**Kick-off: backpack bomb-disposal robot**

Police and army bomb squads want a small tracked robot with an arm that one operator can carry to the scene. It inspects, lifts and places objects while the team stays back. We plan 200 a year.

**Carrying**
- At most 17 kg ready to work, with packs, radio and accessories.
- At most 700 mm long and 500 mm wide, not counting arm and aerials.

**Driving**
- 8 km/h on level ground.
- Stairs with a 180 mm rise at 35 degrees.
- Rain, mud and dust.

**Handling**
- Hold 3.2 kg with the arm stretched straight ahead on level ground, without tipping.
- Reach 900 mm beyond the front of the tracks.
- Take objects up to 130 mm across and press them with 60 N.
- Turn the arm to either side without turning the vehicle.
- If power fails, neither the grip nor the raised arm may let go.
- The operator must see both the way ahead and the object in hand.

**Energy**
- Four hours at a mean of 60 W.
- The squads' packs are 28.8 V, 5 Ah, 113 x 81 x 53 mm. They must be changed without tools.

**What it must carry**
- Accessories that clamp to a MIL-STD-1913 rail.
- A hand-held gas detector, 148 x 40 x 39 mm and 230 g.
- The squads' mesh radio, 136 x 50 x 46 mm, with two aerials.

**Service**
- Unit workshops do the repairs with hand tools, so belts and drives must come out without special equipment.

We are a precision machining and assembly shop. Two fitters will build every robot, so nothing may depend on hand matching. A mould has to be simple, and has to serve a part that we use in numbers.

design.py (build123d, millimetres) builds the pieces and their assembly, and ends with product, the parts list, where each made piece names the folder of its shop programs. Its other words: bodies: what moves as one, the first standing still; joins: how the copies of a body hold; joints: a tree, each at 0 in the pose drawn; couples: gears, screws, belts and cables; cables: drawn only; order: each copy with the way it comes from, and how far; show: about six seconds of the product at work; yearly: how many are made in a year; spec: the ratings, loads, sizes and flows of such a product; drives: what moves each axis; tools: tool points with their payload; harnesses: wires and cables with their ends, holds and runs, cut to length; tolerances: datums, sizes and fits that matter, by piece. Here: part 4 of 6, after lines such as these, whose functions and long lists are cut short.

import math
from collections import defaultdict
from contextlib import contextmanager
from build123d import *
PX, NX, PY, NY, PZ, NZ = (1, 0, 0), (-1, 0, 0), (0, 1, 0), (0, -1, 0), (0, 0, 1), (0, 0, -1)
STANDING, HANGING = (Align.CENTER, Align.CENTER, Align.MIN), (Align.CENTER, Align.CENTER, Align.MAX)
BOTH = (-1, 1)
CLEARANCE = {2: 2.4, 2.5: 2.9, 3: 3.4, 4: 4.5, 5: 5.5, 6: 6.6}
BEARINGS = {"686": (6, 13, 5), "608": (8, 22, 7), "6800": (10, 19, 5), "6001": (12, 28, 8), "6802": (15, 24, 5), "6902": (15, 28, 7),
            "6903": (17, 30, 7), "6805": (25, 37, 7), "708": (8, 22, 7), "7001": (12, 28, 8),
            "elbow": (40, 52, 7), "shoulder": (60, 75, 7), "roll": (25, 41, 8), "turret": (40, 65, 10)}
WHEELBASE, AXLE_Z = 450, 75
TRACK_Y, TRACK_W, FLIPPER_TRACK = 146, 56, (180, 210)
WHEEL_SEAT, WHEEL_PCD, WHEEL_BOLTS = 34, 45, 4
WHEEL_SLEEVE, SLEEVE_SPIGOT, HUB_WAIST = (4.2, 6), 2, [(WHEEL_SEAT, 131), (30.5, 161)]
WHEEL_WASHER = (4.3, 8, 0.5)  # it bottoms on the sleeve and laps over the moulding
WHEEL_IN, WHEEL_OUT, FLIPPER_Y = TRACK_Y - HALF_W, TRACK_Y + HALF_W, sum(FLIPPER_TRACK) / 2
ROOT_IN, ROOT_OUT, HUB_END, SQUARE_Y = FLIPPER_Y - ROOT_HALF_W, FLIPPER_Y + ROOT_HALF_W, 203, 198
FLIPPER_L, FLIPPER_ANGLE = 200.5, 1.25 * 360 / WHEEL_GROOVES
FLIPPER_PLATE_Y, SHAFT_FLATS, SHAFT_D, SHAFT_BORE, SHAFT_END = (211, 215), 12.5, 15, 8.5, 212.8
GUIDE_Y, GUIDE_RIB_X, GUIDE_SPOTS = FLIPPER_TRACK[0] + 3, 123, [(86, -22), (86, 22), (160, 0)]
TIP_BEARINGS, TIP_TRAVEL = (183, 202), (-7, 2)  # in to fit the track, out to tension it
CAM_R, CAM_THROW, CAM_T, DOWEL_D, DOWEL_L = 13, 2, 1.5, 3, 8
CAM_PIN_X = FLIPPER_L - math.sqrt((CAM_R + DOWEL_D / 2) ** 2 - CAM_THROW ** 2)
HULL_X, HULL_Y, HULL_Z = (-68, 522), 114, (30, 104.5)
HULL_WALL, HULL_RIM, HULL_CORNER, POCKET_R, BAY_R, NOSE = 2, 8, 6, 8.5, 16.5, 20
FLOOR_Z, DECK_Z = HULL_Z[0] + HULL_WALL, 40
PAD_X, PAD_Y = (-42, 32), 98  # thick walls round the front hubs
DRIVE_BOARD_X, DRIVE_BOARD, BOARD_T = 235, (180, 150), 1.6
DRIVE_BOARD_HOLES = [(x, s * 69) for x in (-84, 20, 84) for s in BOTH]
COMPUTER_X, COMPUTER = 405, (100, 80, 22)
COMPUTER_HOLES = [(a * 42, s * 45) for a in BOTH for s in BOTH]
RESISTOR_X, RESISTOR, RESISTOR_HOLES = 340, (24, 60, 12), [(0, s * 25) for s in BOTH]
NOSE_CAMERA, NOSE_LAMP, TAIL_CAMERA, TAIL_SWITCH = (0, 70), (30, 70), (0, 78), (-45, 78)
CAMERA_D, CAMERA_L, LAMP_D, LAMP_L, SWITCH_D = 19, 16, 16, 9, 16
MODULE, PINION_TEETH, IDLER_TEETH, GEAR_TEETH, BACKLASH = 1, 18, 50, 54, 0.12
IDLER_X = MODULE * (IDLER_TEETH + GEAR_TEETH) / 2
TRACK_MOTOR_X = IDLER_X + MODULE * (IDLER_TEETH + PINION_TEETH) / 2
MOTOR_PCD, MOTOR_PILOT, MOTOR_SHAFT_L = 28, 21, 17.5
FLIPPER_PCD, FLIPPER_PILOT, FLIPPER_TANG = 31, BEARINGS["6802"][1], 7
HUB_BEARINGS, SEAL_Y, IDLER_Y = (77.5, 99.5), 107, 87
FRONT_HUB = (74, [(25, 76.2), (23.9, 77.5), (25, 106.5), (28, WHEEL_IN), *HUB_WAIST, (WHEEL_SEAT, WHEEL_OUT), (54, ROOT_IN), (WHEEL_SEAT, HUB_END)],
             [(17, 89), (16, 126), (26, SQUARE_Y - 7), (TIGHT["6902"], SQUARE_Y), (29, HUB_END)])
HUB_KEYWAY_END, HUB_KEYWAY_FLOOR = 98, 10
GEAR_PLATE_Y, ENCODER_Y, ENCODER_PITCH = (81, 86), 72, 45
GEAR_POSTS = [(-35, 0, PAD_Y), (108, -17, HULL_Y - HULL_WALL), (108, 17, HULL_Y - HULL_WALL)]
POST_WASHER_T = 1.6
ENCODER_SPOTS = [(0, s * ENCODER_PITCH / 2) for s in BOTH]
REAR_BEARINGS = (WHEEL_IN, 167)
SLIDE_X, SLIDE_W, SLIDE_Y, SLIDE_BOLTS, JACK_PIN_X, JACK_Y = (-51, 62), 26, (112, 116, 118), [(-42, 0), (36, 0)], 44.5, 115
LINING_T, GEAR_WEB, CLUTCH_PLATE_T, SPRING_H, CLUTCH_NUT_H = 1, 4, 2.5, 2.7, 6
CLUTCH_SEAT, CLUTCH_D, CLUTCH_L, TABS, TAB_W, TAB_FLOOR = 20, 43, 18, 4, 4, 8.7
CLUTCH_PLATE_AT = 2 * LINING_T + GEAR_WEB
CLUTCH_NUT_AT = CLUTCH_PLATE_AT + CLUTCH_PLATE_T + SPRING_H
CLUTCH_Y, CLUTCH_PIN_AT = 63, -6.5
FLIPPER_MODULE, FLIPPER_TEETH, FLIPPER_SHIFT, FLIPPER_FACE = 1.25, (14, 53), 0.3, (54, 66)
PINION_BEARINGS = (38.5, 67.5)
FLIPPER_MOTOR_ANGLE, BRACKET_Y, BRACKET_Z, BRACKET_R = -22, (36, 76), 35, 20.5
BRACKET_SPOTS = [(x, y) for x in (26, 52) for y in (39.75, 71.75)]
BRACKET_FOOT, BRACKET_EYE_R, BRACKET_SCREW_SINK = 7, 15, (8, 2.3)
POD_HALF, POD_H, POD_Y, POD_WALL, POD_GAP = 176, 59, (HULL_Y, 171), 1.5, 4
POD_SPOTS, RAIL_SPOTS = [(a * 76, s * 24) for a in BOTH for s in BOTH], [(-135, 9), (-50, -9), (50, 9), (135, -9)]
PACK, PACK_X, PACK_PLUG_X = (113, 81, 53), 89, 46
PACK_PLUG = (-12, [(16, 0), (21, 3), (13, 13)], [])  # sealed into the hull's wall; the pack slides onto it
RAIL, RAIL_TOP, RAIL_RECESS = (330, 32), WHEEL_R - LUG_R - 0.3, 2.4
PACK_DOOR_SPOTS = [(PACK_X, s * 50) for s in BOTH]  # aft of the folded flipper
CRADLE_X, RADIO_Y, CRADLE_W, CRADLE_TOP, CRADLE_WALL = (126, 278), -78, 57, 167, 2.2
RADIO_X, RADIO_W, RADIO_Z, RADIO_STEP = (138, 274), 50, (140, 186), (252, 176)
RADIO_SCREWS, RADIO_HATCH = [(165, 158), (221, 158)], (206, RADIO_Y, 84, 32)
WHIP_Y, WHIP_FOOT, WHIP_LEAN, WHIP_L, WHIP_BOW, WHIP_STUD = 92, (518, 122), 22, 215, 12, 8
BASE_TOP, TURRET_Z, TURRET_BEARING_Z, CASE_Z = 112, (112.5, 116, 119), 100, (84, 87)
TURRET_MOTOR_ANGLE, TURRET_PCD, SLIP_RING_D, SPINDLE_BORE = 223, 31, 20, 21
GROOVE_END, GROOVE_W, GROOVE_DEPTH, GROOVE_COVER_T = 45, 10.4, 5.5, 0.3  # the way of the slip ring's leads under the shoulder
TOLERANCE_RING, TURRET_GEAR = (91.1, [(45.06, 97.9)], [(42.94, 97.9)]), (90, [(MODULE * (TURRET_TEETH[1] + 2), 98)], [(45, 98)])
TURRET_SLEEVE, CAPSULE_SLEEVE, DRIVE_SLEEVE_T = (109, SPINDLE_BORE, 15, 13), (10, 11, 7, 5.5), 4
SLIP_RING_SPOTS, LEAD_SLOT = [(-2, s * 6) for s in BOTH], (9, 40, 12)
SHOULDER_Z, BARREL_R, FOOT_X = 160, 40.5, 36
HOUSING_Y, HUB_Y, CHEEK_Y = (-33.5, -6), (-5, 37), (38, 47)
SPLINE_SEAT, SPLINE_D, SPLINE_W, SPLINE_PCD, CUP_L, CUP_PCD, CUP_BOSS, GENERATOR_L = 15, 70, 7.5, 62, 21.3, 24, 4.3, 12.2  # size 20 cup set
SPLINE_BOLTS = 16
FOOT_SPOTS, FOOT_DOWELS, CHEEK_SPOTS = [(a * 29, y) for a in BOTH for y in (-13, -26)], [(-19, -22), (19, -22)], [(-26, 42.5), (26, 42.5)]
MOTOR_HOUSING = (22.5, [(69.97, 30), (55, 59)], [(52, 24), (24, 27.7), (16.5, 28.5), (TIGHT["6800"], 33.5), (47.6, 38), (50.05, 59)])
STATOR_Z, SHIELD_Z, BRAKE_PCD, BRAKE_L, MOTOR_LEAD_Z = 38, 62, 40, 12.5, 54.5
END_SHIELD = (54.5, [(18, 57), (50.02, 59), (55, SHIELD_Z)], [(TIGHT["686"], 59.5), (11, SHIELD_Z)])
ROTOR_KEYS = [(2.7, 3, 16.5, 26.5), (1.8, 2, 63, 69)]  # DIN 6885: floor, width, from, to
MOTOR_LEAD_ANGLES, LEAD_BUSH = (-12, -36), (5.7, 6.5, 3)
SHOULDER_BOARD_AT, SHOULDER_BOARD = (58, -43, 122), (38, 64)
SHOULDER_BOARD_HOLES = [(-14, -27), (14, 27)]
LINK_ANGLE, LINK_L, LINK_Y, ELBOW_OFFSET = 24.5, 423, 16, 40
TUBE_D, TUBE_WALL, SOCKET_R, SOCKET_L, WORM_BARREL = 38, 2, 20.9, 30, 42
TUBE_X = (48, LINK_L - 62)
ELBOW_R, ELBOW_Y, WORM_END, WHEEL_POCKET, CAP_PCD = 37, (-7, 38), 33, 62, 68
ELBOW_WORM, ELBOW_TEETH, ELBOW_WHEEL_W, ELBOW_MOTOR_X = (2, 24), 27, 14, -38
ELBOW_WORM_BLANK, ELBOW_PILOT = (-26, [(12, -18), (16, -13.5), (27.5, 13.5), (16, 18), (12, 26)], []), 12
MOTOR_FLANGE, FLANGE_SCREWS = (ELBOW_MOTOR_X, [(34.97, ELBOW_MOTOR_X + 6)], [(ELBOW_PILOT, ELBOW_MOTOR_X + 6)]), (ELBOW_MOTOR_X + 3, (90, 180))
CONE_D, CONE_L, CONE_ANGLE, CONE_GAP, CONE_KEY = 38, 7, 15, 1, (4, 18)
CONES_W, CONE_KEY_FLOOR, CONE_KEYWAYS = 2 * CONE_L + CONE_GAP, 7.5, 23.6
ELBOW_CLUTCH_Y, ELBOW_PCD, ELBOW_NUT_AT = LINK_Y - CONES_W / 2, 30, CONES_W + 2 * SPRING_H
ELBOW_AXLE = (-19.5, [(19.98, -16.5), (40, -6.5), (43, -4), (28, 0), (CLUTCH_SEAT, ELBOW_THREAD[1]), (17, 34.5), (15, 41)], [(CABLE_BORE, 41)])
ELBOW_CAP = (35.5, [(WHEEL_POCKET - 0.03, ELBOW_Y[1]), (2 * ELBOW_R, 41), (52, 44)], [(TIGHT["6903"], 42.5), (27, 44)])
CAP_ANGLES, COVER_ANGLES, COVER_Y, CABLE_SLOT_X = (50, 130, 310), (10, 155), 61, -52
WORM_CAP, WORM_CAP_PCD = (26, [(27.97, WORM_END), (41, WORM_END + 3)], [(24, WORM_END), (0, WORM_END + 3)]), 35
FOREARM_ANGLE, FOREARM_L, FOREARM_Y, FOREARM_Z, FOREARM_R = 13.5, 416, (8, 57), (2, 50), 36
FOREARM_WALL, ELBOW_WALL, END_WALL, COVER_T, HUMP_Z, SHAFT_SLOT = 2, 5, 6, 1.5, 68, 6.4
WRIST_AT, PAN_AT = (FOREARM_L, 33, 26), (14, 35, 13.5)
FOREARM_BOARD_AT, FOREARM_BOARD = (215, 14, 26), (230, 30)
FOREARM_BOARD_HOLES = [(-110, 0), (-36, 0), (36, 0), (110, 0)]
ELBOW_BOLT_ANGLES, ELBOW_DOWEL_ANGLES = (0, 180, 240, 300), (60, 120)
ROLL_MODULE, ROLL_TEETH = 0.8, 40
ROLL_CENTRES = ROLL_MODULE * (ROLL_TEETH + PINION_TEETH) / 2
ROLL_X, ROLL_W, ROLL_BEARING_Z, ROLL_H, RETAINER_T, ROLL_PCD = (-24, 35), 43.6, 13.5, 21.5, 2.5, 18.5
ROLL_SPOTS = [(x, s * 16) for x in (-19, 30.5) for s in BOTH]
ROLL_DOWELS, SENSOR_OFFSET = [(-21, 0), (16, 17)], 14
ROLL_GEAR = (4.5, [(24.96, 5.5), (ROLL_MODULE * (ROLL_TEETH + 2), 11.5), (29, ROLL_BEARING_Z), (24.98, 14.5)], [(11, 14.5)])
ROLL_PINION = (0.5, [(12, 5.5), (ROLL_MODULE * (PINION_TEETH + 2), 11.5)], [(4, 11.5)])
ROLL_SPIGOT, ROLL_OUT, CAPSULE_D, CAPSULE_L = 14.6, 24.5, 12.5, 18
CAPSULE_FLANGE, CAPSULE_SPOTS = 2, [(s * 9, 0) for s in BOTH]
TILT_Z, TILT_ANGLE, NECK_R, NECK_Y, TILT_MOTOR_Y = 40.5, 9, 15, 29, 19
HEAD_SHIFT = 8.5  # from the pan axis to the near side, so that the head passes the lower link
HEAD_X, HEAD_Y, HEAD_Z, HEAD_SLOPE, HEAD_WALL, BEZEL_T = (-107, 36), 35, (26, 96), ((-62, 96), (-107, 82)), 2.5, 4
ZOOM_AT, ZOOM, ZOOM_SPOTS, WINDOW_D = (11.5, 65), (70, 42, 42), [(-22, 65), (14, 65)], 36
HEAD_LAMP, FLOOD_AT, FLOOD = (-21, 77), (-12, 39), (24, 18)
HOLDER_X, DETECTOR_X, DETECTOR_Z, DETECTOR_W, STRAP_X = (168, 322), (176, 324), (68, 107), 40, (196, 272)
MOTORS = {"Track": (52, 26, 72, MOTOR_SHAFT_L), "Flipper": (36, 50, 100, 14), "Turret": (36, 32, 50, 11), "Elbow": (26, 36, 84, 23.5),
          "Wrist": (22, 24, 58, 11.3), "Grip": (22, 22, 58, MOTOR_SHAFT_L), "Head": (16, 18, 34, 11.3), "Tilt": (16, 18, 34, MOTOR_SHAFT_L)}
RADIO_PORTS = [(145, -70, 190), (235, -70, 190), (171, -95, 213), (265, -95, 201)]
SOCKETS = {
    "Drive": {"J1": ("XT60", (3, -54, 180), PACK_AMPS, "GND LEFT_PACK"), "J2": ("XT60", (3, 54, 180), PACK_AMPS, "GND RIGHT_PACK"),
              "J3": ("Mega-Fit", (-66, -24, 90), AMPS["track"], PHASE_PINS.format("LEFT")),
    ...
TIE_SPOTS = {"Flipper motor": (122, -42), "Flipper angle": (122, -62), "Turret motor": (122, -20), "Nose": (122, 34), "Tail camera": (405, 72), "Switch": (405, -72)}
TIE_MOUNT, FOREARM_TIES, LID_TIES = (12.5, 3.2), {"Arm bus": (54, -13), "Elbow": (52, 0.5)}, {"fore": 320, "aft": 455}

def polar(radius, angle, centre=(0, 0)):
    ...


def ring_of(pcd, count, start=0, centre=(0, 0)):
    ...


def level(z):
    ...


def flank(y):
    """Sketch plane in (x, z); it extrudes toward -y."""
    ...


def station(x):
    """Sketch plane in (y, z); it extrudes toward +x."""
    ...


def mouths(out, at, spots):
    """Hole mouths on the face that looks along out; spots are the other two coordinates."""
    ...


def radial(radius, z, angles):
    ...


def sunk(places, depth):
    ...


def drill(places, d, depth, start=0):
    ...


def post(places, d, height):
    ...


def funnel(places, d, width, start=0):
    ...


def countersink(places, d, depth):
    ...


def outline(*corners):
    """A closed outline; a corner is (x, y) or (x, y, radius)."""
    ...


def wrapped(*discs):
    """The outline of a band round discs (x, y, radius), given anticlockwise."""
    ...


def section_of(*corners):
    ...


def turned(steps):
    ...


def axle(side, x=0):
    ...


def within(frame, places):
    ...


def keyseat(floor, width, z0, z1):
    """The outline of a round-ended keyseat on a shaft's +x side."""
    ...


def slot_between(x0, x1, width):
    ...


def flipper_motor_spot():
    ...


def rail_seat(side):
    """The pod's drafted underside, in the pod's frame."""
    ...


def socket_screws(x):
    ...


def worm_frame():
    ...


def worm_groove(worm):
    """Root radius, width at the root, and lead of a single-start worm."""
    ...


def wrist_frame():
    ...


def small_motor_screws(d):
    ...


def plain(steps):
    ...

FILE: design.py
def make_stator():
    with BuildPart() as stator:
        revolve(turned((-4, [(46.8, 0), (50, 14), (46.8, 18)], [(37.6, 0), (35, 14), (37.6, 18)])), Axis.Z)
        with PolarLocations(17.5, 18):
            Box(2.4, 1.2, 14, align=STANDING, mode=Mode.SUBTRACT)
    return stator.part


def make_rotor():
    with BuildPart() as rotor:
        revolve(turned((-2, [(33.8, 16)], [(26, 16)])), Axis.Z)
        with Locations((0, 0, 7)):
            with PolarLocations(16.9, 20):
                Box(4, 0.5, 18, mode=Mode.SUBTRACT)
    return rotor.part


def make_brake_body():
    with BuildPart() as body:
        revolve(turned((0, [(46, BRAKE_L)], [(11.5, 1.5), (33.5, 4.5), (11.5, BRAKE_L)])), Axis.Z)
        with PolarLocations(BRAKE_PCD / 2, 3, 90):
            Hole(1.6)
    return body.part


def make_brake_disc():
    with BuildPart() as disc:
        revolve(turned((0.5, [(10.5, 1.6), (33, 4.4), (10.5, 8)], [(6, 8)])), Axis.Z)
        Box(4, 2, 8, align=(Align.MIN, Align.CENTER, Align.MIN), mode=Mode.SUBTRACT)
    return disc.part


def make_encoder_reader():
    with BuildPart() as reader:
        extrude(wrapped((*ENCODER_SPOTS[0], 3.5), (0, 0, 18), (*ENCODER_SPOTS[1], 3.5), (0, 0, 18)), 2)
        Cylinder(17.5, 5, align=STANDING)
        Hole(11.2)
        drill(mouths(PZ, 2, ENCODER_SPOTS), 3.2, 2)
    return reader.part


def make_turret_slip_ring():
    """It stands on the gear case's floor; its leads leave by a lug that reaches through the floor's slot."""
    bottom, floor = CASE_Z
    with BuildPart() as stator:
        revolve(turned((floor, [(SLIP_RING_D, 107.8)], [(0, 95.9), (10.1, 107.8)])), Axis.Z)
        with BuildSketch(level(floor + 1)):
            Circle(SLIP_RING_D / 2)
            add(slot_between(*LEAD_SLOT[:2], LEAD_SLOT[2] - 0.4), mode=Mode.INTERSECT)
        extrude(amount=bottom - floor - 1.5)
        drill(mouths(NZ, floor, SLIP_RING_SPOTS), 2, 6)
    return stator.part


def make_capsule_slip_ring():
    with BuildPart() as stator:
        Cylinder(CAPSULE_D / 2, CAPSULE_L, align=HANGING)
        extrude(wrapped((*CAPSULE_SPOTS[0], 3.2), (0, 0, 7.5), (*CAPSULE_SPOTS[1], 3.2), (0, 0, 7.5)), CAPSULE_FLANGE)
        drill(on_axis(CAPSULE_FLANGE), 7.1, CAPSULE_FLANGE + 10.1)
        countersink(mouths(PZ, CAPSULE_FLANGE, CAPSULE_SPOTS), 2, CAPSULE_FLANGE)
    return stator.part


def make_slip_rotor(steps, sleeve):
    start, outside, _, flats = sleeve
    with BuildPart() as rotor:
        revolve(turned(steps), Axis.Z)
        with Locations(*[(0, s * (flats / 2 + 1), start - 0.5) for s in BOTH]):
            Box(outside, 2, 2 * DRIVE_SLEEVE_T, align=STANDING, mode=Mode.SUBTRACT)
    return rotor.part


def make_bush(bore, outside, length, oversize=0):
    with BuildPart() as bush:
        Cylinder((outside + oversize) / 2, length, align=STANDING)
        Hole(bore / 2)
    return bush.part


def make_key(width, length):
    with BuildPart() as key:
        extrude(keyseat(0, width - 0.02, 0.05, length - 0.05), width)
    return key.part


def make_circlip():
    with BuildPart() as ring:
        with BuildSketch():
            with Locations((0, 0.6)):
                Circle(14.4)
            with Locations((0, -13)):
                RectangleRounded(12.2, 6, 1)
            Circle(11.95, mode=Mode.SUBTRACT)
            Rectangle(4.2, 20, align=(Align.CENTER, Align.MAX), mode=Mode.SUBTRACT)
            with Locations((-4.1, -13.7), (4.1, -13.7)):
                Circle(1, mode=Mode.SUBTRACT)
        extrude(amount=1.2)
    return ring.part


def make_shaft_seal():
    lip = [(19.6, 0), (20, 0.7), (20, 6.3), (19.6, 7), (18.4, 7), (18.3, 2), (16.1, 2), (16.4, 6.2), (15.6, 6.6), (14, 5), (15.4, 2), (15.5, 0)]
    with BuildPart() as seal:
        revolve(section_of(*lip), Axis.Z)
    return seal.part


def make_o_ring(bore, cord):
    with BuildPart() as ring:
        Torus((bore + cord) / 2, cord / 2)
    return ring.part


def make_disc_spring():
    """Drawn pressed; free it stands 3.15 high."""
    with BuildPart() as spring:
        revolve(section_of((20, 0), (20, 2.25), (10.2, SPRING_H), (10.2, SPRING_H - 2.25)), Axis.Z)
    return spring.part


def make_clutch_nut():
    with BuildPart() as nut:
        revolve(turned((0, [(26, 1), (32, CLUTCH_NUT_H)], [(CLUTCH_SEAT, CLUTCH_NUT_H)])), Axis.Z)
        with PolarLocations(16, 4):
            Box(4, 4, CLUTCH_NUT_H, align=STANDING, mode=Mode.SUBTRACT)
    return nut.part


def make_tolerance_ring():
    """Drawn over the crests of its waves"""
    with BuildPart() as ring:
        revolve(turned(TOLERANCE_RING), Axis.Z, 355)
    return ring.part


def make_grommet(hole, bore):
    return plain((-3.5, [(hole + 2, -2), (hole, 0), (hole + 4, 1.5)], [(bore, 1.5)]))


def make_tie_mount():
    side, height = TIE_MOUNT
    with BuildPart() as mount:
        Box(side, side, 1, align=STANDING)
        Box(7, 5, height, align=STANDING)
        with Locations((0, 0, 1)):
            Box(3.2, side, 1.3, align=STANDING, mode=Mode.SUBTRACT)
    return mount.part


def make_camera():
    return plain((-CAMERA_L, [(CAMERA_D - 0.1, 0), (CAMERA_D + 3, 2)], [(0, 1), (12, 2)]))


def make_spot_lamp():
    return plain((-LAMP_L, [(LAMP_D - 0.1, 0), (LAMP_D + 2, 1.5)], []))


def make_flood_lamp():
    with BuildPart() as lamp:
        with BuildSketch():
            RectangleRounded(FLOOD[0] - 0.1, FLOOD[1] - 0.1, 3.2)
        extrude(amount=-LAMP_L)
        with BuildSketch():
            RectangleRounded(FLOOD[0] + 2, FLOOD[1] + 2, 3)
        extrude(amount=1.5)
    return lamp.part


def make_zoom_camera():
    with BuildPart() as block:
        with Locations((HEAD_X[1] - 9, *ZOOM_AT)):
            Box(ZOOM[0] - 8, *ZOOM[1:], align=(Align.MAX, Align.CENTER, Align.CENTER))
        chamfer(block.edges().filter_by(Axis.X), 3)
        post(mouths(PX, HEAD_X[1] - 1, [ZOOM_AT]), 34, 8)
        drill(mouths(PX, HEAD_X[1] - 1, [ZOOM_AT]), 26, 2)
        drill(mouths(PY, HEAD_Y - HEAD_WALL, ZOOM_SPOTS), 3, 5)
    return block.part


def make_thumb_screw():
    with BuildPart() as screw:
        revolve(section_of((0, -12), (3, -12), (3, 0), (6, 0), (5, 8), (10, 13), (10, 19, 1), (0, 19)), Axis.Z)
        with Locations((0, 0, 12)):
            with PolarLocations(10.6, 12):
                Cylinder(1.5, 8, align=STANDING, mode=Mode.SUBTRACT)
    return screw.part

def make_battery_pack():
    with BuildPart() as pack:
        Box(*PACK, align=STANDING)
        fillet(pack.edges().filter_by(Axis.Z), 5)
        socket = mouths(NZ, 0, [(PACK_PLUG_X - PACK_X, 0)])
        drill(socket, PACK_PLUG[1][-1][0] + 0.1, 9.5)
        funnel(socket, PACK_PLUG[1][-1][0] + 0.1, 1.5)
        with Locations(*[(0, s * 13, PACK[2]) for s in BOTH]):
            Box(40, 20, 9, align=HANGING, mode=Mode.SUBTRACT)  # finger wells beside the bar by which it is pulled out
    return pack.part


def make_door_screw():
    with BuildPart() as screw:
        revolve(turned((-8, [(4, 0), (16, 3.5)], [])), Axis.Z)
        with PolarLocations(8.2, 24):
            Cylinder(0.6, 3.5, align=STANDING, mode=Mode.SUBTRACT)
    return screw.part


def make_computer():
    with BuildPart() as box:
        with BuildSketch():
            RectangleRounded(COMPUTER[0], COMPUTER[1] + 20, 4)
        extrude(amount=2)
        Box(*COMPUTER, align=STANDING)
        with Locations((0, 0, COMPUTER[2])):
            with GridLocations(0, 8, 1, 9):
                Box(COMPUTER[0], 5, 4, align=HANGING, mode=Mode.SUBTRACT)
        drill(mouths(PZ, 2, COMPUTER_HOLES), CLEARANCE[3], 2)
    return box.part


def make_brake_resistor():
    with BuildPart() as resistor:
        Box(*RESISTOR[:2], 2, align=STANDING)
        Box(RESISTOR[0], RESISTOR[1] - 22, RESISTOR[2], align=STANDING)
        drill(mouths(PZ, 2, RESISTOR_HOLES), CLEARANCE[3], 2)
    return resistor.part


def make_radio():
    (x0, x1), (z0, z1), (step, low) = RADIO_X, RADIO_Z, RADIO_STEP
    with BuildPart() as radio:
        extrude(flank(RADIO_Y) * outline((x0, z0), (x1, z0), (x1, low), (step + 4, low), (step, z1), (x0, z1)), RADIO_W / 2, both=True)
        fillet(radio.edges().filter_by(Axis.Z), 3.5)
        with Locations((206, RADIO_Y, z1)):
            with GridLocations(6, 0, 7, 1):
                Box(3, RADIO_W, 3, align=HANGING, mode=Mode.SUBTRACT)
        for x, y, top in RADIO_PORTS:
            foot = z1 if x < step else low
            post(mouths(PZ, foot + 4, [(x, y)]), 11, 4)
            post(mouths(PZ, top, [(x, y)]), 8, top - foot)
        drill(mouths(NY, RADIO_Y - RADIO_W / 2, RADIO_SCREWS), 4, 8)
    return radio.part


def make_whip():
    with BuildLine(Plane.XZ) as path:
        TangentArc((0, 20), (WHIP_BOW, WHIP_L), tangent=(0, 1))
    with BuildPart() as whip:
        revolve(turned((-WHIP_STUD, [(8, 0), (15, 12), (11, 24)], [])), Axis.Z)
        with BuildSketch(level(20)):
            Circle(3.8)
        sweep(path=path.wire())
    return whip.part


def make_detector():
    (x0, x1), (z0, z1) = DETECTOR_X, DETECTOR_Z
    with BuildPart() as unit:
        with BuildSketch(station(x0)):
            with Locations((0, (z0 + z1) / 2)):
                RectangleRounded(DETECTOR_W, z1 - z0, 13)
        extrude(amount=x1 - x0)
        fillet(unit.edges().group_by(Axis.X)[-1], 3)
        post(mouths(PX, x1 + 14, [(0, z1 - 9)]), 11, 16)  # inlet
        with Locations((242, 0, z1)):
            Box(48, 24, 2, align=HANGING, mode=Mode.SUBTRACT)  # display
        drill(mouths(NX, x0, [(0, (z0 + z1) / 2)]), 4, 8)
    return unit.part


def make_payload_relay():
    with BuildPart() as box:
        Box(56, 36, 14, align=STANDING)
        fillet(box.edges().filter_by(Axis.Z), 3)
    return box.part


def make_lanyard_bead():
    with BuildPart() as bead:
        Sphere(3, align=STANDING)
    return bead.part


def make_cable_tag():
    with BuildPart() as tag:
        with BuildSketch():
            Circle(2.4)
            Rectangle(11, 1, align=(Align.MIN, Align.CENTER))
            Circle(1.8, mode=Mode.SUBTRACT)
        extrude(amount=2, both=True)
    return tag.part


def make_nut(d, flats, height):
    with BuildPart() as nut:
        with BuildSketch():
            RegularPolygon(flats / 2, 6, major_radius=False)
            Circle(d / 2, mode=Mode.SUBTRACT)
        extrude(amount=height)
    return nut.part


def bare_board(size, holes):
    with BuildPart() as board:
        with BuildSketch():
            RectangleRounded(*size, 3)
            with Locations(*holes):
                Circle(1.6, mode=Mode.SUBTRACT)
        extrude(amount=BOARD_T)
    return board.part


def make_drive_board():
    with BuildPart() as board:
        add(bare_board(DRIVE_BOARD, DRIVE_BOARD_HOLES))
        for family, (x, y, _), _, _ in SOCKETS["Drive"].values():
            if family == "Mega-Fit":  # the header's two pegs
                drill(mouths(PZ, BOARD_T, [(x + 3, y + s * 8) for s in BOTH]), 3, BOARD_T)
    return board.part


def make_shoulder_board():
    return bare_board(SHOULDER_BOARD, SHOULDER_BOARD_HOLES)


def make_forearm_board():
    return bare_board(FOREARM_BOARD, FOREARM_BOARD_HOLES)


places, bodies = defaultdict(list), defaultdict(list)
joins, joints, couples, drives, order, cords = [], [], [], [], [], []
benches, ties = [order], {}


def along(frame, way=PZ):
    return tuple(round(v, 6) for v in (frame * Pos(way)).position - frame.position)


def point(frame, *spot):
    return tuple(round(v, 4) for v in (frame * Pos(*spot)).position)


def copy(piece, body, place):
    places[piece].append(place)
    bodies[body].append(f"{piece}-{len(places[piece])}")
    return bodies[body][-1]


def step(copies, frame=None, way=PZ, travel=0, **how):
    if travel:
        how.update({"from": along(frame, way), "travel": travel})
    benches[-1].append({"put": list(copies), **how})


def put(piece, body, place, way=PZ, travel=0, **joined):
    """One copy in a step of its own; way is in the copy's own coordinates."""
    name = copy(piece, body, place)
    step([name], place, way, travel)
    joins.extend([name, other, how] for how, other in joined.items())
    return name


@contextmanager
def built_aside(name, frame=None, way=PZ, travel=0, **how):
    benches.append([])
    yield
    order.append({"group": name, "steps": benches.pop()})
    step(["@" + name], frame, way, travel, **how)


def screws(kind, d, length, body, frame, holes, further=0):
    by_way = defaultdict(list)
    for place in within(frame, holes):
        by_way[along(place)].append(copy(f"{kind} screw {'' if kind == 'Tapping' else 'M'}{d}x{length}", body, place))
    for way, names in by_way.items():
        step(names, Location(), way, length + 2 + further)


def on_axis(z, out=PZ):
    return mouths(out, z, [(0, 0)])


def bearing(name, place, outer_body, inner_body, way, travel, housing=None):
    title = f"Bearing {name}" if name.isdigit() else f"{name.title()} bearing"
    outer, inner = copy(f"{title} outer", outer_body, place), copy(f"{title} inner", inner_body, place)
    step([outer, inner], place, way, travel)
    if housing:
        joins.append([outer, housing, "press"])
    return inner


def bearing_pair(name, spacer, frame, seats, outer_body, inner_body, housing):
    width = BEARINGS[name][2]
    bearing(name, frame * Pos(0, 0, seats[0]), outer_body, inner_body, NZ, 12, housing)
    put(spacer, inner_body, frame * Pos(0, 0, seats[0] + width), PZ, seats[1] - seats[0] + 4)
    bearing(name, frame * Pos(0, 0, seats[1]), outer_body, inner_body, PZ, 12, housing)


def hinge(name, on, frame, way=PZ, limits=None):
    joints.append({"name": name, "type": "hinge", "on": on, "moves": name, "at": point(frame, 0, 0, 0), "axis": along(frame, way), **({"range": limits} if limits else {})})


def couple(follows, drive, ratio, *between, **how):
    couples.append({"follows": follows, "drive": drive, "between": between, **({"ratio": ratio} if ratio else {}), **how})


def drive(joint, by, rated, peak, speed, brake=False):
    drives.append({"joint": joint, "by": by, "rated": rated, "peak": peak, "speed": speed, "brake": brake})


def meshing(turn, count, toward, other):
    """The turn of a gear of other teeth that lies at the angle toward from a gear of count teeth."""
    return toward + 180 + 180 / other + (toward - turn) * count / other


def gear_motor(name, on, body, frame, turn, **how):
    pair = [copy(f"{name} motor", on, frame), copy(f"{name} motor shaft", body, frame * Rot(0, 0, turn))]
    step(pair, frame, NZ, **(how or {"travel": 22}))
    return pair


def track_motor(body, frame, turn):
    """A gear motor with its pinion, keyed and set in retaining compound; it is screwed to the gear plate."""
    hinge(body, "chassis", frame)
    motor = gear_motor("Track", "chassis", body, frame, turn)
    pinion = put("Pinion", body, frame * Pos(0, 0, MOTOR_SHAFT_L - 12) * Rot(0, 0, turn), PZ, 16, glue=motor[1])
    screws("Countersunk", 3, 10, "chassis", frame, mouths(PZ, GEAR_PLATE_Y[1] - GEAR_PLATE_Y[0], ring_of(MOTOR_PCD, 4, 45)))
    return motor, pinion


def clutch_nut(body, frame):
    put("Disc spring", body, frame * Pos(0, 0, -SPRING_H), PZ, 30)
    put("Clutch nut", body, frame, PZ, 30)


def encoder_reader(body, frame, further=0):
    put("Encoder reader", body, frame, PZ, 12)
    screws("Button", 3, 8, body, frame, mouths(PZ, 2, ENCODER_SPOTS), further)


def tie_mount(name, body, on, frame, at, out, way, travel, comes_from=PZ):
    place = frame * Location(Plane(at, x_dir=way, z_dir=out))
    ties[name] = put("Tie mount", body, place, comes_from, travel, glue=on), place


HOME = Location()
SIDES = {-1: "left", 1: "right"}
LINK = Pos(0, 0, SHOULDER_Z) * Rot(0, -LINK_ANGLE, 0)
SHOULDER = Pos(0, 0, SHOULDER_Z) * Rot(90, 0, 0)
ELBOW = LINK * Pos(LINK_L, 0, ELBOW_OFFSET)
FOREARM = Pos(ELBOW.position) * Rot(0, 0, 180) * Rot(0, FOREARM_ANGLE, 0)
WRIST, PAN = FOREARM * wrist_frame(), FOREARM * Pos(PAN_AT)
HEAD = PAN * Pos(0, HEAD_SHIFT, TILT_Z) * Rot(0, -TILT_ANGLE, 0)
BOARDS = {"Drive": Pos(DRIVE_BOARD_X, 0, DECK_Z), "Shoulder": Pos(SHOULDER_BOARD_AT), "Forearm": FOREARM * Pos(FOREARM_BOARD_AT) * Rot(-90, 0, 0)}


def flipper_frame(side):
    return axle(side) * Rot(0, 0, 180 + side * FLIPPER_ANGLE)


def fit_hull():
    hull = put("Hull", "chassis", HOME)
    for piece, out, x, spot in (("Camera", NX, HULL_X[0], NOSE_CAMERA), ("Spot lamp", NX, HULL_X[0], NOSE_LAMP), ("Camera", PX, HULL_X[1], TAIL_CAMERA)):
        put(piece, "chassis", mouths(out, x, [spot])[0], PZ, 20, glue=hull)
    for name, spot in TIE_SPOTS.items():
        tie_mount(name, "chassis", hull, HOME, (*spot, FLOOR_Z), PZ, PX, 80)
    resistor = Pos(RESISTOR_X, 0, FLOOR_Z)
    put("Brake resistor", "chassis", resistor, PZ, 80)
    screws("Countersunk", 3, 8, "chassis", resistor, mouths(NZ, -HULL_WALL, RESISTOR_HOLES))
    step([copy("Nut M3", "chassis", place) for place in within(resistor, mouths(PZ, 2, RESISTOR_HOLES))], HOME, PZ, 80)
    switch = mouths(PX, HULL_X[1], [TAIL_SWITCH])[0]
    put("Power switch", "chassis", switch, PZ, 26)
    put("Panel nut", "chassis", switch * Pos(0, 0, -HULL_WALL), NZ, 24)
    for side in BOTH:
        plug = axle(side, WHEELBASE / 2) * Pos(PACK_PLUG_X, 0, HULL_Y)
        put("Pack plug", "chassis", plug, PZ, 15)
        put("Panel nut", "chassis", plug * Pos(0, 0, -HULL_WALL), NZ, 14)
        bearing("6805", axle(side) * Pos(0, 0, HUB_BEARINGS[1]), "chassis", f"{SIDES[side]} track", PZ, 18, hull)
        put("Hub seal", "chassis", axle(side) * Pos(0, 0, SEAL_Y), PZ, 10, press=hull)


def fit_track_drive(side):
    frame, name = axle(side), SIDES[side]
    wheel, idler_body = f"{name} track", f"{name} idler"
    idler_turn, stub = meshing(0, GEAR_TEETH, 0, IDLER_TEETH), frame * Pos(IDLER_X, 0)
    hinge(wheel, "chassis", frame * Pos(0, 0, HUB_BEARINGS[1]), (0, 0, -side))
    hinge(idler_body, "chassis", stub * Pos(0, 0, IDLER_Y))
    with built_aside(f"{name} drive", path=[(0, -side * 8.5, 0), (0, 0, 70)]):
        plate = put("Gear plate", "chassis", frame)
        bearing("6805", frame * Pos(0, 0, HUB_BEARINGS[0]), "chassis", wheel, NZ, 16, plate)
        motor, pinion = track_motor(f"{name} motor", frame * Pos(TRACK_MOTOR_X, 0, GEAR_PLATE_Y[0]), meshing(idler_turn, IDLER_TEETH, 0, PINION_TEETH))
        with built_aside(f"{name} idler", frame, PZ, 14):
            idler = put("Idler gear", idler_body, stub * Rot(0, 0, idler_turn))
            bearing("6001", stub * Pos(0, 0, IDLER_Y), idler_body, "chassis", NZ, 10, idler)
        put("Retaining washer", "chassis", stub * Pos(0, 0, IDLER_Y + 8), PZ, 5)
        screws("Button", 5, 10, "chassis", stub, on_axis(IDLER_Y + 9))
        gear = put("Track gear", wheel, frame, PZ, 16)
        put("Hub key", wheel, frame * Pos(HUB_KEYWAY_FLOOR, 0, HUB_KEYWAY_END - 12), PZ, 16, glue=gear)
    for x, v, y in GEAR_POSTS:
        put("Post washer", "chassis", frame * Pos(x, v, HULL_Y), PZ, 5)
        screws("Button", 4, 25 if y == PAD_Y else 10, "chassis", frame, mouths(PZ, HULL_Y + POST_WASHER_T, [(x, v)]))
    couple(idler_body, wheel, side * GEAR_TEETH / IDLER_TEETH, idler, gear)
    couple(f"{name} motor", idler_body, -IDLER_TEETH / PINION_TEETH, pinion, idler)
    drive(wheel, motor, 4, 12, 2280, brake=True)
    with built_aside(f"{name} front wheel", frame, PZ, 45):
        hub = put("Front hub", wheel, frame)
        put("Shaft bush", wheel, frame * Pos(0, 0, FRONT_HUB[0]), NZ, 18, press=hub)
        bearing("6902", frame * Pos(0, 0, SQUARE_Y - 7), wheel, "flippers", PZ, 15, hub)
        halves = fit_main_wheel(wheel, frame, "Front wheel sleeve", 60)
        root = frame * Rot(0, 0, side * 135)
        root_wheel = [put("Root wheel half", wheel, root * Pos(0, 0, FLIPPER_Y) * Rot(180, 0, 0), NZ, 30), put("Root wheel half", wheel, root * Pos(0, 0, FLIPPER_Y), PZ, 15)]
        step([copy("Root wheel sleeve", wheel, place) for place in within(root, mouths(PZ, ROOT_IN - SLEEVE_SPIGOT, ring_of(WHEEL_PCD, WHEEL_BOLTS)))], root, PZ, 30)
        screws("Button", 4, 35, wheel, root, mouths(PZ, ROOT_OUT, ring_of(WHEEL_PCD, WHEEL_BOLTS)))
    put("Hub circlip", wheel, frame * Pos(0, 0, HUB_BEARINGS[0] - 1.2), NZ, 6)
    return halves, root_wheel


def fit_main_wheel(body, frame, sleeve, screw_length):
    halves = [put("Wheel half", body, frame * Pos(0, 0, TRACK_Y), NZ, 100), put("Wheel half", body, frame * Pos(0, 0, TRACK_Y) * Rot(180, 0, 0), PZ, 75)]
    step([copy(sleeve, body, place) for place in within(frame, mouths(PZ, WHEEL_IN, ring_of(WHEEL_PCD, WHEEL_BOLTS)))], frame, NZ, 55)
    step([copy("Wheel washer", body, place) for place in within(frame, mouths(NZ, WHEEL_IN, ring_of(WHEEL_PCD, WHEEL_BOLTS)))], frame, NZ, 4)
    screws("Cap", 4, screw_length, body, frame, mouths(NZ, WHEEL_IN - WHEEL_WASHER[2], ring_of(WHEEL_PCD, WHEEL_BOLTS)))
    return halves


def fit_flipper_drive():
    shaft_frame, toward = flipper_frame(1), -FLIPPER_MOTOR_ANGLE
    hinge("flippers", "chassis", axle(1))
    reader = axle(-1) * Pos(0, 0, ENCODER_Y) * Rot(180, 0, 0)
    encoder_reader("chassis", reader, 30)
    ring = put("Encoder ring", "flippers", reader, PZ, 8)
    x, z = flipper_motor_spot()
    frame, turn = axle(1) * Pos(x, AXLE_Z - z), meshing(toward, FLIPPER_TEETH[1], toward, FLIPPER_TEETH[0])
    hinge("flipper motor", "chassis", frame * Pos(0, 0, PINION_BEARINGS[0]))
    with built_aside("flipper motor", path=[(0, -5.5, 0), (0, 0, 75)]):
        bracket = put("Flipper bracket", "chassis", HOME)
        put("Dowel 5x12", "chassis", axle(1) * Pos(x, 0, GEAR_PLATE_Y[1] - 12), PZ, 10, press=bracket)
        bearing("6802", axle(1) * Pos(0, 0, BRACKET_Y[0]), "chassis", "flippers", NZ, 8, bracket)
        bearing("608", frame * Pos(0, 0, PINION_BEARINGS[1]), "chassis", "flipper motor", NZ, 42)
        pinion = put("Flipper pinion", "flipper motor", frame * Rot(0, 0, turn), NZ, 42)
        bearing("6802", frame * Pos(0, 0, PINION_BEARINGS[0]), "chassis", "flipper motor", NZ, 10, bracket)
        motor = gear_motor("Flipper", "chassis", "flipper motor", frame * Pos(0, 0, BRACKET_Y[0]), turn)
        screws("Countersunk", 3, 12, "chassis", frame, mouths(PZ, PINION_BEARINGS[0] + BEARINGS["6802"][2], ring_of(FLIPPER_PCD, 4, 45)))
    hub = shaft_frame * Pos(0, 0, CLUTCH_Y) * Rot(180, 0, 0)
    with built_aside("flipper clutch", path=[(-17, 0, 6), (0, 0, 65)]):
        clutch_hub = put("Clutch hub", "flippers", hub)
        put("Clutch lining", "flippers", hub, PZ, 25)
        gear = put("Flipper gear", "flippers", axle(1) * Rot(0, 0, toward), NZ, 25)
        put("Clutch lining", "flippers", hub * Pos(0, 0, CLUTCH_PLATE_AT - LINING_T), PZ, 25)
        put("Clutch plate", "flippers", hub * Pos(0, 0, CLUTCH_PLATE_AT), PZ, 25)
        clutch_nut("flippers", hub * Pos(0, 0, CLUTCH_NUT_AT))
    put("Flipper shaft", "flippers", shaft_frame, PZ, 430, glue=ring)
    put("Clutch pin", "flippers", hub * radial(12, CLUTCH_PIN_AT, [270])[0], PZ, 26, press=clutch_hub)
    screws("Button", 4, 8, "chassis", HOME, mouths(NZ, HULL_Z[0] + BRACKET_SCREW_SINK[1], BRACKET_SPOTS))  # once the shaft has lined the bracket up
    couple("flipper motor", "flippers", -FLIPPER_TEETH[1] / FLIPPER_TEETH[0], pinion, gear)
    drive("flippers", motor, 42, 48, 50, brake=True)  # 12 N m x 53 / 14 x 0.95; the clutch sets the peak


def fit_track(name, body, place, side):
    with built_aside(f"{SIDES[side]} {name.lower()} belt", in_place="wound"):  # an endless loop, laid over the wheels while the axle is slack
        cords = put(f"{name} carcass", body, place)
        belt = copy(f"{name} track", body, place)
        step([belt], in_place="poured")
    joins.append([belt, cords, "overmould"])
    return belt


def fit_running_gear(side, front_wheel, root_wheel):
    name, pod_frame, rear, arm = SIDES[side], axle(side, WHEELBASE / 2), axle(side, WHEELBASE), flipper_frame(side)
    rear_body, tip_body, tip = f"{name} rear wheel", f"{name} tip wheel", arm * Pos(FLIPPER_L, 0)
    with built_aside(f"{name} pod", pod_frame, PZ, 100):
        pod, rail = put("Side pod", "chassis", pod_frame), pod_frame * rail_seat(side)
        put("Insert M6", "chassis", pod_frame * Pos(0, 0, POD_Y[1]), PZ, 12, press=pod)
        for place in within(pod_frame, mouths(PZ, POD_Y[1], PACK_DOOR_SPOTS)):
            put("Insert M4", "chassis", place, PZ, 8, press=pod)
        put("Track rail", "chassis", rail, PZ, 6)
        screws("Button", 3, 8, "chassis", rail, mouths(PZ, RAIL_TOP - POD_H - RAIL_RECESS, RAIL_SPOTS))
        step([copy("Nut M3", "chassis", place) for place in within(rail, mouths(NZ, -POD_WALL, RAIL_SPOTS))], path=[along(rail, (0, 0, -6)), (0, -50 * side, 0)])
    screws("Countersunk", 4, 10, "chassis", pod_frame, mouths(PZ, POD_Y[0] + 3, POD_SPOTS))
    put("Dowel 5x12", "chassis", rear * Pos(JACK_PIN_X, 0, HULL_Y - HULL_RIM), PZ, 14, press="Hull-1")
    put("Rear axle", "chassis", rear, PZ, 8)
    screws("Set", 3, 20, "chassis", rear, mouths(PX, JACK_PIN_X + 2.5 + 20, [(0, JACK_Y)]))
    screws("Button", 5, 10, "chassis", rear, mouths(PZ, SLIDE_Y[1], SLIDE_BOLTS))
    hinge(rear_body, "chassis", rear * Pos(0, 0, TRACK_Y), (0, 0, -side))
    with built_aside(rear_body, rear, PZ, 60):
        hub = put("Rear hub", rear_body, rear)
        bearing_pair("6001", "Rear spacer", rear, REAR_BEARINGS, rear_body, "chassis", hub)
        rear_wheel = fit_main_wheel(rear_body, rear, "Rear wheel sleeve", 55)
    put("Retaining washer", "chassis", rear * Pos(0, 0, REAR_BEARINGS[1] + 8), PZ, 5)
    screws("Button", 5, 10, "chassis", rear, on_axis(REAR_BEARINGS[1] + 9))
    main = fit_track("Main", "chassis", axle(side) * Pos(0, 0, TRACK_Y), side)
    hinge(tip_body, "flippers", tip * Pos(0, 0, TIP_BEARINGS[1]), (0, 0, -side))
    with built_aside(f"{name} flipper", arm, PZ, 35):
        plate = put("Flipper plate", "flippers", arm)
        put("Dowel 3x8", "flippers", arm * Pos(CAM_PIN_X, 0, FLIPPER_PLATE_Y[0]), PZ, 10, press=plate)  # flush inside: the axle's flange slides over it
        put("Flipper guide", "flippers", arm, NZ, 10)
        screws("Tapping", 2.9, 13, "flippers", arm, mouths(PZ, FLIPPER_PLATE_Y[1], GUIDE_SPOTS))
        put("Tip axle", "flippers", tip, NZ, 35)
        with built_aside(tip_body, tip, NZ, 32):
            tip_wheel = put("Tip wheel", tip_body, tip)
            bearing_pair("608", "Tip spacer", tip, TIP_BEARINGS, tip_body, "flippers", tip_wheel)
        put("Retaining washer", "flippers", tip * Pos(0, 0, TIP_BEARINGS[0] - 1), NZ, 5)
        screws("Button", 5, 10, "flippers", tip, on_axis(TIP_BEARINGS[0] - 1, NZ))
    screws("Button", 10, 16, "flippers", arm, on_axis(FLIPPER_PLATE_Y[1] - 2))  # to 10 N m: it only keeps the plate on its square
    belt = fit_track("Flipper", "flippers", arm * Pos(0, 0, FLIPPER_Y), side)
    put("Tip cam", "flippers", tip * Pos(0, 0, FLIPPER_PLATE_Y[1]), PZ, 5)
    screws("Button", 5, 10, "flippers", tip, on_axis(FLIPPER_PLATE_Y[1] + CAM_T))
    for rear_half, front_half, root_half in zip(rear_wheel, front_wheel, root_wheel):  # the lugs mesh with both halves of each wheel
        couple(rear_body, f"{name} track", None, rear_half, front_half, belt=main)
        couple(tip_body, f"{name} track", None, tip_wheel, root_half, belt=belt)


def fit_board(name, body, holes, travel):
    put(f"{name} board", body, BOARDS[name], PZ, travel)
    screws("Button", 3, 5, body, BOARDS[name], mouths(PZ, BOARD_T, holes))


def fit_shoulder():
    cup, spline, far = LINK * Rot(90, 0, 0), SHOULDER * Pos(0, 0, SPLINE_SEAT), SHOULDER * Rot(180, 0, 0)
    hinge("turret", "chassis", Pos(0, 0, TURRET_BEARING_Z + 5))
    hinge("shoulder", "turret", SHOULDER, PZ, (-LINK_ANGLE, 180 - LINK_ANGLE))
    hinge("shoulder rotor", "turret", SHOULDER * Pos(0, 0, STATOR_Z))
    hub = put("Shoulder hub", "shoulder", LINK)
    inner = bearing("shoulder", SHOULDER * Pos(0, 0, -HUB_Y[0] - 7), "shoulder", "turret", PZ, 10, hub)
    put("Reducer housing", "turret", HOME, NY, 10, press=inner)
    flexspline = put("Flexspline", "shoulder", cup * Pos(0, 0, SPLINE_SEAT), PZ, 45)
    screws("Cap", 5, 12, "shoulder", cup, mouths(PZ, SPLINE_SEAT - CUP_L + CUP_BOSS, ring_of(CUP_PCD, 8, 22.5)))
    put("Circular spline", "turret", spline, PZ, 22)
    with built_aside("shoulder motor", SHOULDER, PZ, 22):
        housing = put("Motor housing", "turret", SHOULDER)
        for place in within(SHOULDER, sunk(radial(28.2, MOTOR_LEAD_Z, MOTOR_LEAD_ANGLES), LEAD_BUSH[2])):
            put("Lead bush", "turret", place, PZ, 5, glue=housing)
        bearing("6800", SHOULDER * Pos(0, 0, MOTOR_HOUSING[2][2][1]), "turret", "shoulder rotor", PZ, 35, housing)
        stator = put("Shoulder stator", "turret", SHOULDER * Pos(0, 0, STATOR_Z), PZ, 28, glue=housing)
        with built_aside("shoulder rotor", SHOULDER, PZ, 48):
            shaft = put("Rotor shaft", "shoulder rotor", SHOULDER)
            rotor = put("Shoulder rotor", "shoulder rotor", SHOULDER * Pos(0, 0, STATOR_Z), PZ, 36, glue=shaft)
        with built_aside("end shield", SHOULDER, PZ, 18):
            shield = put("End shield", "turret", SHOULDER, glue=housing)
            bearing("686", SHOULDER * Pos(0, 0, END_SHIELD[0]), "turret", "shoulder rotor", NZ, 8, shield)
        for piece, (floor, _, z, _) in zip(("Generator key", "Brake key"), ROTOR_KEYS):
            put(piece, "shoulder rotor", SHOULDER * Pos(floor, 0, z), PX, 4)
        generator = put("Wave generator", "shoulder rotor", spline, NZ, 15, press=shaft)
        brake = [copy(piece, body, SHOULDER * Pos(0, 0, SHIELD_Z)) for piece, body in (("Shoulder brake", "turret"), ("Brake disc", "shoulder rotor"))]
        step(brake, SHOULDER, PZ, 12)
        screws("Button", 3, 16, "turret", SHOULDER, mouths(PZ, SHIELD_Z + BRAKE_L, ring_of(BRAKE_PCD, 3, 90)))
    screws("Cap", 3, 20, "turret", SHOULDER, mouths(PZ, SPLINE_SEAT + 2 * SPLINE_W, ring_of(SPLINE_PCD, SPLINE_BOLTS)))
    with built_aside("cheek", HOME, PY, 18):
        cheek = put("Shoulder cheek", "turret", HOME)
        bearing("6903", far * Pos(0, 0, CHEEK_Y[0]), "turret", "shoulder", NZ, 10, cheek)
    put("Encoder ring", "shoulder", far * Pos(0, 0, CHEEK_Y[1]), PZ, 8, glue=hub)
    encoder_reader("turret", far * Pos(0, 0, CHEEK_Y[1]))
    put("Cable drum", "shoulder", far, PZ, 14, glue=hub)
    with built_aside("turret", HOME, NZ, 10):
        turret = put("Turret", "turret", HOME)
        put("Groove cover", "turret", Pos(0, 0, TURRET_Z[2] - GROOVE_COVER_T), PZ, 5, glue=turret)
    for place in mouths(NZ, TURRET_Z[0], FOOT_DOWELS):
        put("Dowel 5x12", "turret", place * Pos(0, 0, -12), PZ, 24, press=turret)
    screws("Countersunk", 5, 16, "turret", HOME, mouths(NZ, TURRET_Z[0], FOOT_SPOTS + CHEEK_SPOTS))
    put("Turret sleeve", "turret", Pos(0, 0, TURRET_SLEEVE[0]), NZ, 15, glue=turret)
    ring = [copy("Turret slip ring", "chassis", HOME), copy("Turret slip rotor", "turret", HOME)]
    step(ring, HOME, NZ, 20)
    fit_board("Shoulder", "turret", SHOULDER_BOARD_HOLES, 4)
    tie_mount("Duct", "turret", turret, HOME, (48, 34, TURRET_Z[2]), PZ, PY, 8)
    couple("shoulder rotor", "shoulder", -160, generator, flexspline, unit=True)
    drive("shoulder", [stator, rotor], 60, 92, 30, brake=True)  # 0.54 N m x 160 x 0.7; the driver's current sets the peak
    return hub


def screw_socket(x):
    for place in within(LINK, socket_screws(x)):
        put("Fitted screw", "shoulder", place, PZ, 13)


def fit_link(hub):
    worm = ELBOW * worm_frame()
    far, output = ELBOW * Rot(-90, 0, 0), FOREARM * Rot(90, 0, 0) * Pos(0, 0, ELBOW_CLUTCH_Y)
    folded = FOREARM_ANGLE - LINK_ANGLE
    hinge("elbow", "shoulder", far, PZ, (folded, 180 + folded))
    hinge("elbow worm", "shoulder", worm)
    sockets = TUBE_X[0] + SOCKET_L / 2, TUBE_X[1] - SOCKET_L / 2
    with built_aside("link tube", LINK, PX, 35):
        tube = put("Link tube", "shoulder", LINK * Pos(TUBE_X[0], LINK_Y), glue=hub)
        for x, way in zip(sockets, (NZ, PZ)):
            put("Tube sleeve", "shoulder", LINK * mouths(PX, x, [(LINK_Y, 0)])[0], way, 24, glue=tube)
    screw_socket(sockets[0])
    with built_aside("elbow", LINK, PX, 65):
        housing = put("Elbow housing", "shoulder", ELBOW)
        bearing("7001", worm * Pos(0, 0, ELBOW_WORM_BLANK[0]), "shoulder", "elbow worm", PZ, 62)
        put("Elbow O-ring", "shoulder", far * Pos(0, 0, ELBOW_Y[0] + 0.8), PZ, 48, press=housing)
        bearing("elbow", far * Pos(0, 0, ELBOW_Y[0] + 2), "shoulder", "elbow", PZ, 46, housing)
        with built_aside("elbow axle", far, PZ, 52):
            pin = put("Elbow axle", "elbow", output)
            for turn in (0, 180):
                put("Cone key", "elbow", output * Rot(0, 0, turn) * Pos(CONE_KEY_FLOOR, 0, CONES_W - CONE_KEY[1]), PX, 8)
            put("Clutch cone", "elbow", output, PZ, 45)
            wheel = put("Elbow wheel", "elbow", far * Pos(0, 0, LINK_Y) * Rot(0, 0, 90), PZ, 45)
            for piece, z in (("Clutch cone", CONES_W), ("Disc spring", CONES_W + SPRING_H)):
                put(piece, "elbow", output * Pos(0, 0, z) * Rot(180, 0, 0), NZ, 35)
            clutch_nut("elbow", output * Pos(0, 0, ELBOW_NUT_AT))
        screw = copy("Elbow worm", "elbow worm", worm)
        step([screw], worm, PZ, 62, lead=worm_groove(ELBOW_WORM)[2], at=point(worm, 0, 0, 0))
        bearing("7001", worm * Pos(0, 0, WORM_CAP[0] - 8), "shoulder", "elbow worm", PZ, 18)
        with built_aside("elbow motor", worm, NZ, 75):
            put("Motor flange", "shoulder", worm)
            motor = gear_motor("Elbow", "shoulder", "elbow worm", worm * Pos(0, 0, ELBOW_MOTOR_X), 0)
            screws("Cap", 2.5, 10, "shoulder", worm, mouths(PZ, MOTOR_FLANGE[1][0][1], small_motor_screws(26)))
        screws("Button", 3, 8, "shoulder", worm, radial(WORM_BARREL / 2, *FLANGE_SCREWS))
        put("Worm cap", "shoulder", worm, PZ, 10)
        screws("Button", 3, 8, "shoulder", worm, mouths(PZ, WORM_END + 3, ring_of(WORM_CAP_PCD, 4, 45)))
        with built_aside("elbow cap", far, PZ, 18):
            cap = put("Elbow cap", "shoulder", far)
            bearing("6903", far * Pos(0, 0, ELBOW_CAP[0]), "shoulder", "elbow", NZ, 10, cap)
        screws("Button", 3, 8, "shoulder", ELBOW, mouths(PY, 41, [polar(CAP_PCD / 2, a) for a in CAP_ANGLES]))
        put("Encoder ring", "elbow", far * Pos(0, 0, 44), PZ, 8, glue=pin)
        put("Elbow liner", "elbow", output * Pos(0, 0, ELBOW_AXLE[0] - 2), PZ, 65, press=pin)
        encoder_reader("shoulder", far * Pos(0, 0, 44))
        tie_mount("Elbow cap", "shoulder", cap, ELBOW, (-26, 41, -19.5), PY, (4, 0, 3), 12)
    screw_socket(sockets[1])  # not bonded: the elbow comes off the tube with its motor
    for place in within(FOREARM, mouths(PY, FOREARM_Y[0] - 8.2, [polar(ELBOW_PCD / 2, a) for a in ELBOW_DOWEL_ANGLES])):
        put("Dowel 5x12", "elbow", place, PZ, 14, press=pin)
    couple("elbow worm", "elbow", ELBOW_TEETH, screw, wheel)
    drive("elbow", motor, 35, 48, 30, brake=True)  # 3.3 N m x 27 x 0.45 gives 40; the clutch sets the peak

def fit_roll_module(joint, frame, motor_name, output):
    face, turn, body = frame * Pos(ROLL_CENTRES, 0, -END_WALL), meshing(0, ROLL_TEETH, 0, PINION_TEETH) + 180, f"{joint} motor"
    d = MOTORS[motor_name][0]
    hinge(joint, "elbow", frame * Pos(0, 0, ROLL_BEARING_Z + 4))
    hinge(body, "elbow", face)
    motor = gear_motor(motor_name, "elbow", body, face, turn, path=[along(face, (0, 0, -2.3)), along(FOREARM, (0, 40, 0))])
    screws("Countersunk", 2.5 if d > 16 else 2, 10, "elbow", face, mouths(PZ, END_WALL, small_motor_screws(d)))
    spun = face * Pos(0, 0, END_WALL) * Rot(0, 0, turn)
    with built_aside(f"{joint} pinion", spun, PZ, 14):
        pinion = put("Roll pinion", body, spun)
        put("Pinion bush", body, spun * Pos(0, 0, ROLL_PINION[1][0][1]), PZ, 8, press=pinion)
    capsule = [copy("Capsule slip ring", "elbow", frame), copy("Capsule slip rotor", joint, frame)]
    step(capsule, frame, PZ, 45)
    screws("Countersunk", 2, 6, "elbow", frame, mouths(PZ, CAPSULE_FLANGE, CAPSULE_SPOTS))
    put("Angle sensor", "elbow", Pos(along(FOREARM, (0, SENSOR_OFFSET, 0))) * frame, PZ, 12, glue="Forearm-1")
    across = FOREARM_Y[1] - 6 - (FOREARM.inverse() * frame).position.Y
    plug = copy("Slot plug", "elbow", Pos(along(FOREARM, (0, across, 0))) * face * Pos(0, 0, END_WALL / 2))
    step([plug], FOREARM, PY, 14)
    for spot in ROLL_DOWELS:
        put("Dowel 3x8", "elbow", frame * Pos(*spot, -DOWEL_L / 2), PZ, 30, press="Forearm-1")
    put("Roll case", "elbow", frame, PZ, 40)
    with built_aside(joint, frame, PZ, 25):
        put(output, joint, frame)
        put("Roll retainer", "elbow", frame * Pos(0, 0, ROLL_H), NZ, 12)
        bearing("roll", frame * Pos(0, 0, ROLL_BEARING_Z), "elbow", joint, NZ, 10)
        gear = put("Roll gear", joint, frame, NZ, 4)
        screws("Button", 3, 16, joint, frame, mouths(NZ, ROLL_GEAR[0], ring_of(ROLL_PCD, 4, 45)))
        put("Angle magnet", joint, frame, NZ, 6, glue=gear)
        put("Capsule sleeve", joint, frame * Pos(0, 0, CAPSULE_SLEEVE[0]), NZ, 14, glue=gear)
    screws("Countersunk", 3, 30, "elbow", frame, mouths(PZ, ROLL_H + RETAINER_T, ROLL_SPOTS))
    joins.append([plug, "Forearm-1", "glue"])
    couple(body, joint, -ROLL_TEETH / PINION_TEETH, pinion, gear)
    return motor
